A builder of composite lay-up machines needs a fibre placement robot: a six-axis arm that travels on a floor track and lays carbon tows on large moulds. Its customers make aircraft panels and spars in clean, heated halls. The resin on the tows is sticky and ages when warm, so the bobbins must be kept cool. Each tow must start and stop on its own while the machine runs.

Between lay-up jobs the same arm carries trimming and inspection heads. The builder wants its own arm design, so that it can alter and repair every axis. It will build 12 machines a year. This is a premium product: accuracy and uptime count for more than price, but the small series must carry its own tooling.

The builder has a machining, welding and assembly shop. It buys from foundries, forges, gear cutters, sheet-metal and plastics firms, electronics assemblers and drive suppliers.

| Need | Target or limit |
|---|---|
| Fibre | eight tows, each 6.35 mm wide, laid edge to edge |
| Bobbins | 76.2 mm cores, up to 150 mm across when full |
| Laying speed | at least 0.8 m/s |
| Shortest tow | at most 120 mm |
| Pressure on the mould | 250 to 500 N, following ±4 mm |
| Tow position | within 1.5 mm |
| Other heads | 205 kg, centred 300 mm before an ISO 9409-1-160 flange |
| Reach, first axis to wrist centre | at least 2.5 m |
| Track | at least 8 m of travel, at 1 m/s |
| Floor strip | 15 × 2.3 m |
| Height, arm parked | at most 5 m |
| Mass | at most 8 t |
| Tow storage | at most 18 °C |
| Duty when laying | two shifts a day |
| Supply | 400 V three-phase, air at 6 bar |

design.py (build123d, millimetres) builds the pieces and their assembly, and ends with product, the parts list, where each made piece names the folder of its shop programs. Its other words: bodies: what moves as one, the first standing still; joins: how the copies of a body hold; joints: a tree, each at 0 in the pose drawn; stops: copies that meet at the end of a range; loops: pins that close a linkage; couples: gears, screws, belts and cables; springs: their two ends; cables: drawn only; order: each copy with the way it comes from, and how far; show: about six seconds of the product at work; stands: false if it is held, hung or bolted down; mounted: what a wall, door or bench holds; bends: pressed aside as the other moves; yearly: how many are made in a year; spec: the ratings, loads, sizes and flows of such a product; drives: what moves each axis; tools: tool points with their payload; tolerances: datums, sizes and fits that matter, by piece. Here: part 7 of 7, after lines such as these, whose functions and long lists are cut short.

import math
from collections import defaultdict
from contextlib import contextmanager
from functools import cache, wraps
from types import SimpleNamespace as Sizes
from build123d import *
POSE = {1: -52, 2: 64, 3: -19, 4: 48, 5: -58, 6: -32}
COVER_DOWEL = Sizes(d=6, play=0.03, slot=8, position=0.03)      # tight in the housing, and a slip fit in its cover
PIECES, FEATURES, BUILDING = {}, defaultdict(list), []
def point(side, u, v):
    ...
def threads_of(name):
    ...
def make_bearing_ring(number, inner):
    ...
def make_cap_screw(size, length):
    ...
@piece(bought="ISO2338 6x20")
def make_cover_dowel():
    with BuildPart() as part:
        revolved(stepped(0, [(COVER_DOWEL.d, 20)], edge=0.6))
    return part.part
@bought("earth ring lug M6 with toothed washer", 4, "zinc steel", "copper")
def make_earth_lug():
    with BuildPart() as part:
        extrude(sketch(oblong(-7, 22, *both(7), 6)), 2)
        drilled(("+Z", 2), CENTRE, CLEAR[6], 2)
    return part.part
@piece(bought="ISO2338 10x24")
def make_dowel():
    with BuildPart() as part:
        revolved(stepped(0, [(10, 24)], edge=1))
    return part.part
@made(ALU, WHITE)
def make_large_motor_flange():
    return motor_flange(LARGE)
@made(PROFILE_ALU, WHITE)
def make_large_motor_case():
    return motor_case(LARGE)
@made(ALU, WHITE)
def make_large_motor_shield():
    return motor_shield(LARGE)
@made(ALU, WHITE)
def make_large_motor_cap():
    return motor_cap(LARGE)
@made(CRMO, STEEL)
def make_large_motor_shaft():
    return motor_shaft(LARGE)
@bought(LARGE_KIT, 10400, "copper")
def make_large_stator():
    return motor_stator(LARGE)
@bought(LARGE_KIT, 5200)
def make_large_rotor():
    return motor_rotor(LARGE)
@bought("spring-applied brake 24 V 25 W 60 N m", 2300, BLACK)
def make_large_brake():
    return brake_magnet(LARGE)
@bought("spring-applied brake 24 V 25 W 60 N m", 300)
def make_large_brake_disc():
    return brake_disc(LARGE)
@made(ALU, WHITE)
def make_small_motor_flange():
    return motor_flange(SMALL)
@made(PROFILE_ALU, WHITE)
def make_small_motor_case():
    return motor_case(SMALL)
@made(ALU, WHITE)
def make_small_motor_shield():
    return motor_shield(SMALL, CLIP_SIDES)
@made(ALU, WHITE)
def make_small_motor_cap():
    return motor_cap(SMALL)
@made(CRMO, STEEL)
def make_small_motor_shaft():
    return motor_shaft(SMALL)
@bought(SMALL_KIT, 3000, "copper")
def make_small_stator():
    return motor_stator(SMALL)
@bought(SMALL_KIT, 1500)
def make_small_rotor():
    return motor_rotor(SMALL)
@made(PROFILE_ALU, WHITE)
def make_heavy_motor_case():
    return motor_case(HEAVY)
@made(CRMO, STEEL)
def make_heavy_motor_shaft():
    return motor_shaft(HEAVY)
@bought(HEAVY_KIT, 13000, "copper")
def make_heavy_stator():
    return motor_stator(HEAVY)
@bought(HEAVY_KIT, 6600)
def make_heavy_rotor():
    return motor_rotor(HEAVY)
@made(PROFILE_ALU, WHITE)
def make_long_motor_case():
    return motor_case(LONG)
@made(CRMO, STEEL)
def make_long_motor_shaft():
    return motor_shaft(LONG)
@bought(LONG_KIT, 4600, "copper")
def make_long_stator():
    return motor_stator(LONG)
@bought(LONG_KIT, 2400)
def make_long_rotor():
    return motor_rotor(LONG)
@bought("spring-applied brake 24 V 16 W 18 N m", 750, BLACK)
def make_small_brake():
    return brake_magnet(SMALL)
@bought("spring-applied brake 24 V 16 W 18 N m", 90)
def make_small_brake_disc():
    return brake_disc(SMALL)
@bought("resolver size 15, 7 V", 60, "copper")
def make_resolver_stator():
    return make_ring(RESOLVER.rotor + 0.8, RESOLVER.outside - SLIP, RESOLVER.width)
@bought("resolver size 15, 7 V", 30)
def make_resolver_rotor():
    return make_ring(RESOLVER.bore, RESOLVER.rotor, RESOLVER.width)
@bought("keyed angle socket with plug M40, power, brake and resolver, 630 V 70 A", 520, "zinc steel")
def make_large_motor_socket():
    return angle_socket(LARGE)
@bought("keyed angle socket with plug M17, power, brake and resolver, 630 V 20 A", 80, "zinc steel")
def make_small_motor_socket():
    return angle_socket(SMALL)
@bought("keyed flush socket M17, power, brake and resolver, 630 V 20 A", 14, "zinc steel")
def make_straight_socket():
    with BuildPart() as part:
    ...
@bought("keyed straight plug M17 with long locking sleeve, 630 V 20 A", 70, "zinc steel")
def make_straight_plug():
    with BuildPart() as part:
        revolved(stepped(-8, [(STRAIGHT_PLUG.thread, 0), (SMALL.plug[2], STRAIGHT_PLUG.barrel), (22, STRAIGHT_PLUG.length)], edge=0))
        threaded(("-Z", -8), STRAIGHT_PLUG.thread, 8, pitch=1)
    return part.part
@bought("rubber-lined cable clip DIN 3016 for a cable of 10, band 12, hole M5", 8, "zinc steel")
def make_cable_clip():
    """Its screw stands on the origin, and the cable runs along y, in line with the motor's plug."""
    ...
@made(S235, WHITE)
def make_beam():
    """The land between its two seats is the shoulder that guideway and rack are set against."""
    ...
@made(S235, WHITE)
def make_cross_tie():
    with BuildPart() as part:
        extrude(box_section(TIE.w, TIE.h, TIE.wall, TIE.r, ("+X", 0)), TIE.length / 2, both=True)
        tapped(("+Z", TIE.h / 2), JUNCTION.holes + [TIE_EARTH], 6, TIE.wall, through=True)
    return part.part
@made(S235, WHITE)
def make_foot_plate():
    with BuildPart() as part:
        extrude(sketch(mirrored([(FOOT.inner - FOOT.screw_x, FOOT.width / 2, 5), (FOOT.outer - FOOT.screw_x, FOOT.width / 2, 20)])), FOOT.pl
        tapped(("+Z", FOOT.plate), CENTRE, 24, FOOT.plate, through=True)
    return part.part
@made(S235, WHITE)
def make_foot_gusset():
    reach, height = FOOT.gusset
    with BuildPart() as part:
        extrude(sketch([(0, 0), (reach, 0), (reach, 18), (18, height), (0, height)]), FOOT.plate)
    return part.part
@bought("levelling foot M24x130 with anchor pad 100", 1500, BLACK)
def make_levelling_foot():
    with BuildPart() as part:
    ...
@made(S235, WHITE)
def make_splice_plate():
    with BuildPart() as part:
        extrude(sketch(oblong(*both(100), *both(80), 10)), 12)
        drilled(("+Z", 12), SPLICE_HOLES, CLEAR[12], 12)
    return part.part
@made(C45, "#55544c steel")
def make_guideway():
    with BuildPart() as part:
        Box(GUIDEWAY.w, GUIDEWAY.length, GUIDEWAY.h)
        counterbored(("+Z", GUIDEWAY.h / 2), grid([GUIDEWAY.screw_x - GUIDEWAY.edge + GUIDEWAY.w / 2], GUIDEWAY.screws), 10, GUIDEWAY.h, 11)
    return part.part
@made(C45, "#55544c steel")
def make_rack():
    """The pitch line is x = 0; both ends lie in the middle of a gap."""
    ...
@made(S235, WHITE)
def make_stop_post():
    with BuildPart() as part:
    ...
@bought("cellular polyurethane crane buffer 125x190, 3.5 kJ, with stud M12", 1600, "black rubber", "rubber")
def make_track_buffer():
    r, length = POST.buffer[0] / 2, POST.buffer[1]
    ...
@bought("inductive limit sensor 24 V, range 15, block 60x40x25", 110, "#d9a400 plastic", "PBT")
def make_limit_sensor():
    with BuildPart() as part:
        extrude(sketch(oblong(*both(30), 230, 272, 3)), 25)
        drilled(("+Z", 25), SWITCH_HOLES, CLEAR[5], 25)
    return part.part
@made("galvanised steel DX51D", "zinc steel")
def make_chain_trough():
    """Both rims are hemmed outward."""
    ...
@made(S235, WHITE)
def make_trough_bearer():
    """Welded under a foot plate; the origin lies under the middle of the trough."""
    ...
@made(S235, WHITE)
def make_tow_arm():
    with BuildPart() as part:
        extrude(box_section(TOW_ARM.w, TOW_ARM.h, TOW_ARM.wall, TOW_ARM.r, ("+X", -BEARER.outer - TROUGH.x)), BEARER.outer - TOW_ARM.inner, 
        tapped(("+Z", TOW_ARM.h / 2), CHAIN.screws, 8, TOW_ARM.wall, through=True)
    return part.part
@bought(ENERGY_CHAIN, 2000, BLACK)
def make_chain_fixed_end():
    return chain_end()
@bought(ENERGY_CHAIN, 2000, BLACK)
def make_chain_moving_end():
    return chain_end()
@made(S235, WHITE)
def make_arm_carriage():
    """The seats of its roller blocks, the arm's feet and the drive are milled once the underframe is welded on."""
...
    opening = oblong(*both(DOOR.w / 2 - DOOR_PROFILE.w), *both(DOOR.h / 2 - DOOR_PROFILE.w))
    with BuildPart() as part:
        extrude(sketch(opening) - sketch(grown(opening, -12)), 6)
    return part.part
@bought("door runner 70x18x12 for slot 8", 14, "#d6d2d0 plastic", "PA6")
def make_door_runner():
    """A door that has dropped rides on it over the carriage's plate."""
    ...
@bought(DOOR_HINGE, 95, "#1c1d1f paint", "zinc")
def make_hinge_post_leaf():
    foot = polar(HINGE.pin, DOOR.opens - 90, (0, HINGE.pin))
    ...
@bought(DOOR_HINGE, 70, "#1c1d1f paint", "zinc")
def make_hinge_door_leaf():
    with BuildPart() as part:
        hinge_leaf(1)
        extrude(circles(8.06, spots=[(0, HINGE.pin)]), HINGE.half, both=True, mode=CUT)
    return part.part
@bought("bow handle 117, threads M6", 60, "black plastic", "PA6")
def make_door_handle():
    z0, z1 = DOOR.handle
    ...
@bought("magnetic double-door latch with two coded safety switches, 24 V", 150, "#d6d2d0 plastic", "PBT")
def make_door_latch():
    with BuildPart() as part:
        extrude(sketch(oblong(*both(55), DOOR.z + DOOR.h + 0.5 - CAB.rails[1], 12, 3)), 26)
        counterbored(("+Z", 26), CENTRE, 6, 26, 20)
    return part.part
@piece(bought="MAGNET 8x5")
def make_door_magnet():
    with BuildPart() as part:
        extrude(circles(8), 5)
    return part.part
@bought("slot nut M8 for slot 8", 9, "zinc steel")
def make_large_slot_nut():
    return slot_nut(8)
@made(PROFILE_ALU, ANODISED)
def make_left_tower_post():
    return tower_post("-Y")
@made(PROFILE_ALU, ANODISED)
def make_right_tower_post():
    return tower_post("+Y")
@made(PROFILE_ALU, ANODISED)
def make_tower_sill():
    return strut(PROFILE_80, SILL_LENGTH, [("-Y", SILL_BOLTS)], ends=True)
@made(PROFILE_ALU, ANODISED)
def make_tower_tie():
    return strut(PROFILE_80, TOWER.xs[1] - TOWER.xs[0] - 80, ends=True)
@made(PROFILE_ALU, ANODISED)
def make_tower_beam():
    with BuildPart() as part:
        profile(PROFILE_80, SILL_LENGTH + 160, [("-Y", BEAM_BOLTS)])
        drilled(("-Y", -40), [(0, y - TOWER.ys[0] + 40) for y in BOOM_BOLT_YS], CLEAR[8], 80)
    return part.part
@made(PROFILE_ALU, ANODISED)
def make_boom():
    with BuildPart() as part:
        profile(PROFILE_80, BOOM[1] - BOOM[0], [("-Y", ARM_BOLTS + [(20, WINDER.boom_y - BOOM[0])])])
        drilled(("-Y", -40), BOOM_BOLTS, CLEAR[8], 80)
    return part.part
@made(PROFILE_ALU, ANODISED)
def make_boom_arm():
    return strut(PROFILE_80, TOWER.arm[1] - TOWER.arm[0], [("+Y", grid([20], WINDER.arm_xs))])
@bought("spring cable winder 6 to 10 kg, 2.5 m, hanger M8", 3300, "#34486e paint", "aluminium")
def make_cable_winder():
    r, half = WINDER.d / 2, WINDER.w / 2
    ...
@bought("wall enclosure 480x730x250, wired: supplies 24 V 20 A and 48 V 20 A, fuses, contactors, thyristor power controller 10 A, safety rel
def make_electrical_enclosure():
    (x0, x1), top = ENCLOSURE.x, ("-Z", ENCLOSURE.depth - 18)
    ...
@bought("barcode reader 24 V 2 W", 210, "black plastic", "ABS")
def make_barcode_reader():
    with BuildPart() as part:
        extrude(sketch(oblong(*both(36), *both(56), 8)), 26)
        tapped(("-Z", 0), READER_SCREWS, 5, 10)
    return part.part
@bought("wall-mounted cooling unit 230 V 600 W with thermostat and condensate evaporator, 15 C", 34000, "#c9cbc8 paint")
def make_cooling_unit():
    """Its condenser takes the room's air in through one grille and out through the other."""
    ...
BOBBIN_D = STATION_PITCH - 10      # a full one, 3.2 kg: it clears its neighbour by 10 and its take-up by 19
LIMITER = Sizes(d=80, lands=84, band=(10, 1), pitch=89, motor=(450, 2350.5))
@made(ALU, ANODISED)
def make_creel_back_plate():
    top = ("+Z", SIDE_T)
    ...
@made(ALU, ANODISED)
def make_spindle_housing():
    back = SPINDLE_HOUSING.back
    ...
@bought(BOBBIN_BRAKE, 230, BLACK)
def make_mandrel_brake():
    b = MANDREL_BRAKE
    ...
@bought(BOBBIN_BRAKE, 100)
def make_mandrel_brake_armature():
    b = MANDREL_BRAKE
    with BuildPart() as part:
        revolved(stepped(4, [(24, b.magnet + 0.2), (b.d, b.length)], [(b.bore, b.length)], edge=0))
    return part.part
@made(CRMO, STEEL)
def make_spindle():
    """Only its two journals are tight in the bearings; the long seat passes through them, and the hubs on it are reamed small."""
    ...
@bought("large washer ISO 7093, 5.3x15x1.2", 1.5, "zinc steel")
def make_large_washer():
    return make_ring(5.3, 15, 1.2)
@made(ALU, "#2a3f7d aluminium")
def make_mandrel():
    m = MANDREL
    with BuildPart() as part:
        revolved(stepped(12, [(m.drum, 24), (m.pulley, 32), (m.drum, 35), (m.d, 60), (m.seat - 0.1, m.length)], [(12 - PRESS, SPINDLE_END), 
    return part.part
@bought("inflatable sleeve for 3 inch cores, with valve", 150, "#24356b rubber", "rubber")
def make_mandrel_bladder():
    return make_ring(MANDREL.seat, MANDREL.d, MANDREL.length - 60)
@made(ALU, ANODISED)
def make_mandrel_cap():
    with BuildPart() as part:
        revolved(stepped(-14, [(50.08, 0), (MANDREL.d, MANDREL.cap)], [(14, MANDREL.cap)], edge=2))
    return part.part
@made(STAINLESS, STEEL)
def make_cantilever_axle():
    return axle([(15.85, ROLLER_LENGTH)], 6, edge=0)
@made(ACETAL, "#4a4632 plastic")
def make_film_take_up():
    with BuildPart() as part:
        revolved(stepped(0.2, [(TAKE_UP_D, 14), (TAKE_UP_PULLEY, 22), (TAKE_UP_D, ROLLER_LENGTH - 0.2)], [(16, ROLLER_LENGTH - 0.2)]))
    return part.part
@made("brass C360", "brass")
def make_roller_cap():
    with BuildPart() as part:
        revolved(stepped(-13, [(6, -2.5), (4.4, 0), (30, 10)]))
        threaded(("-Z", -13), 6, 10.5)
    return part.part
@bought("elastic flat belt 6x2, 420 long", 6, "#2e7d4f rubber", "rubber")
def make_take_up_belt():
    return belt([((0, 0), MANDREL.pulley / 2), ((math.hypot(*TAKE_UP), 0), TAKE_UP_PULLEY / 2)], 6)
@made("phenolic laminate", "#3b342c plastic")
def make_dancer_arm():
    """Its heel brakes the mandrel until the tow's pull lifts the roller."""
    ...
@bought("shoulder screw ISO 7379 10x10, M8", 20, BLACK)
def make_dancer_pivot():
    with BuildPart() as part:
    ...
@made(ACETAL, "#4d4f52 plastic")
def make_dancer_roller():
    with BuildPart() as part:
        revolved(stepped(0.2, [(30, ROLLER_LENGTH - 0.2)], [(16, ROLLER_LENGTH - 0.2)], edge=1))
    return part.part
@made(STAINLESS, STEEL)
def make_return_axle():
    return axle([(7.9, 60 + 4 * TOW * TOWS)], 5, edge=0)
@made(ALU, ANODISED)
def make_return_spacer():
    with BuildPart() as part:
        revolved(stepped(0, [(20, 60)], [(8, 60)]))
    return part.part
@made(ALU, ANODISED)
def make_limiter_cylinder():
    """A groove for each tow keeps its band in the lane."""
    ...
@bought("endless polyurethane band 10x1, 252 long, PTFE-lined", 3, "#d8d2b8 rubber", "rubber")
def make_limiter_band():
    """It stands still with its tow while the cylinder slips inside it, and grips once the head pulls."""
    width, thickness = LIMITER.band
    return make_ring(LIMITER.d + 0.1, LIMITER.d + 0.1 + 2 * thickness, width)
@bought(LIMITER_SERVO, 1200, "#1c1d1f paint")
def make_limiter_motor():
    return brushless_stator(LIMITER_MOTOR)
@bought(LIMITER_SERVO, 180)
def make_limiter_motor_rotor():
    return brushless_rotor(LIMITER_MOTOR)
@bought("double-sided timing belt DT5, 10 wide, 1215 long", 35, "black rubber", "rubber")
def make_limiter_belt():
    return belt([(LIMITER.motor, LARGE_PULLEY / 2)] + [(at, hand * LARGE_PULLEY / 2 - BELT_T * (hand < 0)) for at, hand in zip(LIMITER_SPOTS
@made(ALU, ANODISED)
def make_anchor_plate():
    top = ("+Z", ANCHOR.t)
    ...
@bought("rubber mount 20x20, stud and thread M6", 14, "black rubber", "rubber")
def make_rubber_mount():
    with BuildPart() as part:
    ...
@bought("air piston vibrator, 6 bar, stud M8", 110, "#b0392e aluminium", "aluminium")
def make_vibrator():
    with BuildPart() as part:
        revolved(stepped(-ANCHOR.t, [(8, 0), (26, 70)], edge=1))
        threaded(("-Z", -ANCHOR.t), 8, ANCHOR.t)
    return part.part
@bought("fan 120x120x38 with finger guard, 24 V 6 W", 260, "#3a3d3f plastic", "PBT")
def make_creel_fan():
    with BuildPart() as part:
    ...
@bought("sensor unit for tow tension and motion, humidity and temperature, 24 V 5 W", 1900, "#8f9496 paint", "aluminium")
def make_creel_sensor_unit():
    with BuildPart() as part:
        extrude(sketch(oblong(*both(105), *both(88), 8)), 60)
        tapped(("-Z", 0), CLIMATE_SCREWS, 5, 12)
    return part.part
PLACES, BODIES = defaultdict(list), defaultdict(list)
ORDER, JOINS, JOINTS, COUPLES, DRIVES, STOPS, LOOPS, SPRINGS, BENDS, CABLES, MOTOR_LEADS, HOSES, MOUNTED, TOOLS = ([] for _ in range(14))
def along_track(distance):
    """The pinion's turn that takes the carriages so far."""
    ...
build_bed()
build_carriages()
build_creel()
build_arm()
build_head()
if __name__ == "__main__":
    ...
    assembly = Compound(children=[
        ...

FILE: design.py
        *[place * make_guide_roller() for place in PLACES["Guide roller"]],  # Guide roller
        *[place * make_guide_top_rail() for place in PLACES["Guide top rail"]],  # Guide top rail
        *[place * make_guide_tie() for place in PLACES["Guide tie"]],  # Guide tie
        *[place * make_rear_saddle() for place in PLACES["Rear saddle"]],  # Rear saddle
        *[place * make_front_saddle() for place in PLACES["Front saddle"]],  # Front saddle
        *[place * make_head_back_plate() for place in PLACES["Head back plate"]],  # Head back plate
        *[place * make_centring_ring() for place in PLACES["Centring ring"]],  # Centring ring
        *[place * make_flange_dowel() for place in PLACES["Flange dowel"]],  # Flange dowel
        *[place * make_cap_screw(6, 35) for place in PLACES["Screw M6x35"]],  # Screw M6x35
        *[place * make_head_terminal_box() for place in PLACES["Head terminal box"]],  # Head terminal box
        *[place * make_feed_drive() for place in PLACES["Feed drive"]],  # Feed drive
        *[place * make_compliance_cylinder() for place in PLACES["Compliance cylinder"]],  # Compliance cylinder
        *[place * make_compliance_yoke() for place in PLACES["Compliance yoke"]],  # Compliance yoke
        *[place * make_head_bulkhead() for place in PLACES["Head bulkhead"]],  # Head bulkhead
        *[place * make_head_right_plate() for place in PLACES["Head right plate"]],  # Head right plate
        *[place * make_head_rib() for place in PLACES["Head rib"]],  # Head rib
        *[place * make_jack() for place in PLACES["Jack"]],  # Jack
        *[place * make_jack_rod() for place in PLACES["Jack rod"]],  # Jack rod
        *[place * make_cutter_blade() for place in PLACES["Cutter blade"]],  # Cutter blade
        *[place * make_pinch_fork() for place in PLACES["Pinch fork"]],  # Pinch fork
        *[place * make_bearing_ring("688", inner=False) for place in PLACES["Bearing 688 outer"]],  # Bearing 688 outer
        *[place * make_bearing_ring("688", inner=True) for place in PLACES["Bearing 688 inner"]],  # Bearing 688 inner
        *[place * make_pinch_pin() for place in PLACES["Pinch pin"]],  # Pinch pin
        *[place * make_clamp_foot() for place in PLACES["Clamp foot"]],  # Clamp foot
        *[place * make_feed_motor() for place in PLACES["Feed motor"]],  # Feed motor
        *[place * make_feed_motor_rotor() for place in PLACES["Feed motor rotor"]],  # Feed motor rotor
        *[place * make_cap_screw(3, 16) for place in PLACES["Screw M3x16"]],  # Screw M3x16
        *[place * make_small_pulley() for place in PLACES["Small pulley"]],  # Small pulley
        *[place * make_guide_block() for place in PLACES["Guide block"]],  # Guide block
        *[place * make_cutter_anvil() for place in PLACES["Cutter anvil"]],  # Cutter anvil
        *[place * make_channel_cover() for place in PLACES["Channel cover"]],  # Channel cover
        *[place * make_clamp_block() for place in PLACES["Clamp block"]],  # Clamp block
        *[place * make_inlet_axle() for place in PLACES["Inlet axle"]],  # Inlet axle
        *[place * make_feed_roller() for place in PLACES["Feed roller"]],  # Feed roller
        *[place * make_head_left_plate() for place in PLACES["Head left plate"]],  # Head left plate
        *[place * make_roller_core() for place in PLACES["Roller core"]],  # Roller core
        *[place * make_roller_tyre() for place in PLACES["Roller tyre"]],  # Roller tyre
        *[place * make_roller_axle() for place in PLACES["Roller axle"]],  # Roller axle
        *[place * make_feed_belt() for place in PLACES["Feed belt"]],  # Feed belt
        *[place * make_vortex_cooler() for place in PLACES["Vortex cooler"]],  # Vortex cooler
        *[place * make_pressure_regulator() for place in PLACES["Pressure regulator"]],  # Pressure regulator
        *[place * make_input_module() for place in PLACES["Input module"]],  # Input module
        *[place * make_valve_terminal() for place in PLACES["Valve terminal"]],  # Valve terminal
        *[place * make_tow_sensor() for place in PLACES["Tow sensor"]],  # Tow sensor
        *[place * make_head_camera() for place in PLACES["Head camera"]],  # Head camera
        *[place * make_lamp_arm() for place in PLACES["Lamp arm"]],  # Lamp arm
        *[place * make_infrared_lamp() for place in PLACES["Infrared lamp"]],  # Infrared lamp
        *[place * make_cap_screw(4, 12) for place in PLACES["Screw M4x12"]],  # Screw M4x12
    ])


def posed(*angles):
    return {f"axis {number}": angle - POSE[number] for number, angle in enumerate(angles, 1)}


def jacks(work, share):
    return {f"{work} {k + 1}": share * STROKES[work] for k in range(2 * TOWS)}


def paid_out(length):
    """The limiter runs a tenth faster than the tows, and the bobbins are full."""
    turn = math.degrees(2 * length)
    return {"compaction roller": -turn / TYRE_D, "limiter motor": 1.1 * turn / LIMITER.d, **{f"mandrel {k + 1}": turn / BOBBIN_D for k in range(2 * TOWS)}}


def dowel_positions(side):
    return [{"at": point(side, *at), "size": "H7", "position": COVER_DOWEL.position} for at in FORK_DOWELS]


product = {
    "name": "Fibre placement robot on a floor track",
    "yearly": 12,

    "pieces": {name: {**words, **({"threads": threads_of(name)} if threads_of(name) else {})} for name, words in PIECES.items()},
    "bodies": dict(BODIES),
    "joins": JOINS,
    "joints": JOINTS,
    "stops": STOPS,
    "loops": LOOPS,
    "couples": COUPLES,
    "springs": SPRINGS,
    "bends": BENDS,
    # With 205 kg at 300 from the flange, the balancer leaves axis 2 at most 8700 N m, and axis 3 holds 5100; with the head, 4500 and 2400.
    # Those are the worst poses, and under half of what the reducers bear at rest; "rated" is the mean that motor and gearing bear over their life.
    "drives": DRIVES,
    "tools": TOOLS,
    # The controller stands in a cabinet of its own. Its lines end at the bed's junction box, and the energy chain takes them to the carriage's.
    # 400 V 3~, 63 A   seven servo drives in the controller. At rated and peak torque: track 23 and 63 A, axis 1 23 and 59, axis 2 26 and 65, axis 3 19 and 47,
    #                  from drives of 70 A peak, by 70 A contacts and 6 mm2 cores; axis 4 8 and 17 A, axes 5 and 6 7 and 14, from drives of 20 A peak, by 20 A contacts.
    #                  Power socket of the base, then one hybrid cable to each motor's keyed socket; the track's comes from the junction box.
    # 24 V, 7 A        brakes, from the controller's brake contactor: 4 x 25 W and 3 x 16 W. The arm's pass the brake release board and its six buttons.
    # 24 V, 0.5 A      measuring board, by the signal socket: it excites and reads the six resolvers, and its cell keeps the turn count.
    #                  The arm is zeroed on its gauge seats; the track runs to its reference switch, on an input of its drive, at each start.
    # 230 V, 16 A      creel enclosure: cooling unit 600 W, the two supplies below, and the lamp, 1200 W, by a contactor and a thyristor controller
    #                  that follows the laying speed.
    # 48 V, 20 A       limiter motor with its drive, 400 W; feed drive, 2 x 8 A, by the second conduit.
    # 24 V, 20 A       fan, sensor unit, barcode reader; mandrel brakes, 8 x 10 W, each on an output of the fieldbus station;
    #                  by the first conduit: valve terminals, twin regulator, input module, tow sensor, camera.
    # Earth            a stud each on bed, carriage, base, creel and head; a core in each motor's cable and in the lamp's.
    # Air, 6 bar       jacks, compliance cylinder (a regulator for each side), vortex coolers, vibrator.
    # Stop             the cell's stop buttons, the door latch and both limit sensors lie in the two channels of the safety relay, which drops the drives and the lamp.
    "cables": CABLES + MOTOR_LEADS + HOSES,
    "order": ORDER,
    # The wrist's dowel holes are reamed in the set-up that cuts its joint faces and bearing seats.
    "tolerances": {"Wrist fork": {"features": dowel_positions(("+Y", FORK.rims["+Y"] - COVER_DOWEL.d))},
                   "Wrist cover": {"features": dowel_positions(("-Z", COVER_DOWEL.d))},
                   "together": [["Gear ring", "Turning frame"], ["Wrist wheel", "Tilt housing"]]},
    "show": [{"move": {**posed(-90, 35, -5, 0, 60, 90), "track pinion": along_track(-1600)}, "seconds": 1.8},
             {"move": {**jacks("pinch", 1), "feed 1": 480, "feed 2": 480, "compliance": SLIDE.stroke}, "seconds": 0.3},
             {"move": {**jacks("pinch", 0), **paid_out(2000), "track pinion": along_track(400)}, "seconds": 2},
             {"move": {**jacks("cutter", 1), **jacks("clamp", 1), "compliance": -SLIDE.stroke}, "seconds": 0.3},
             {"move": {**posed(*POSE.values()), **jacks("cutter", 0), **jacks("clamp", 0), "track pinion": 0, "compliance": 0}, "seconds": 2.2}],
    "spec": {"grams": 6530000,      # the arm's 1350 kg and the head's 45 kg, with estimates for the track and the creel
             "mates": [["Tool flange-1", "PCD 160"]], "volts": 400},
    "stands": False,
    "mounted": MOUNTED,
}
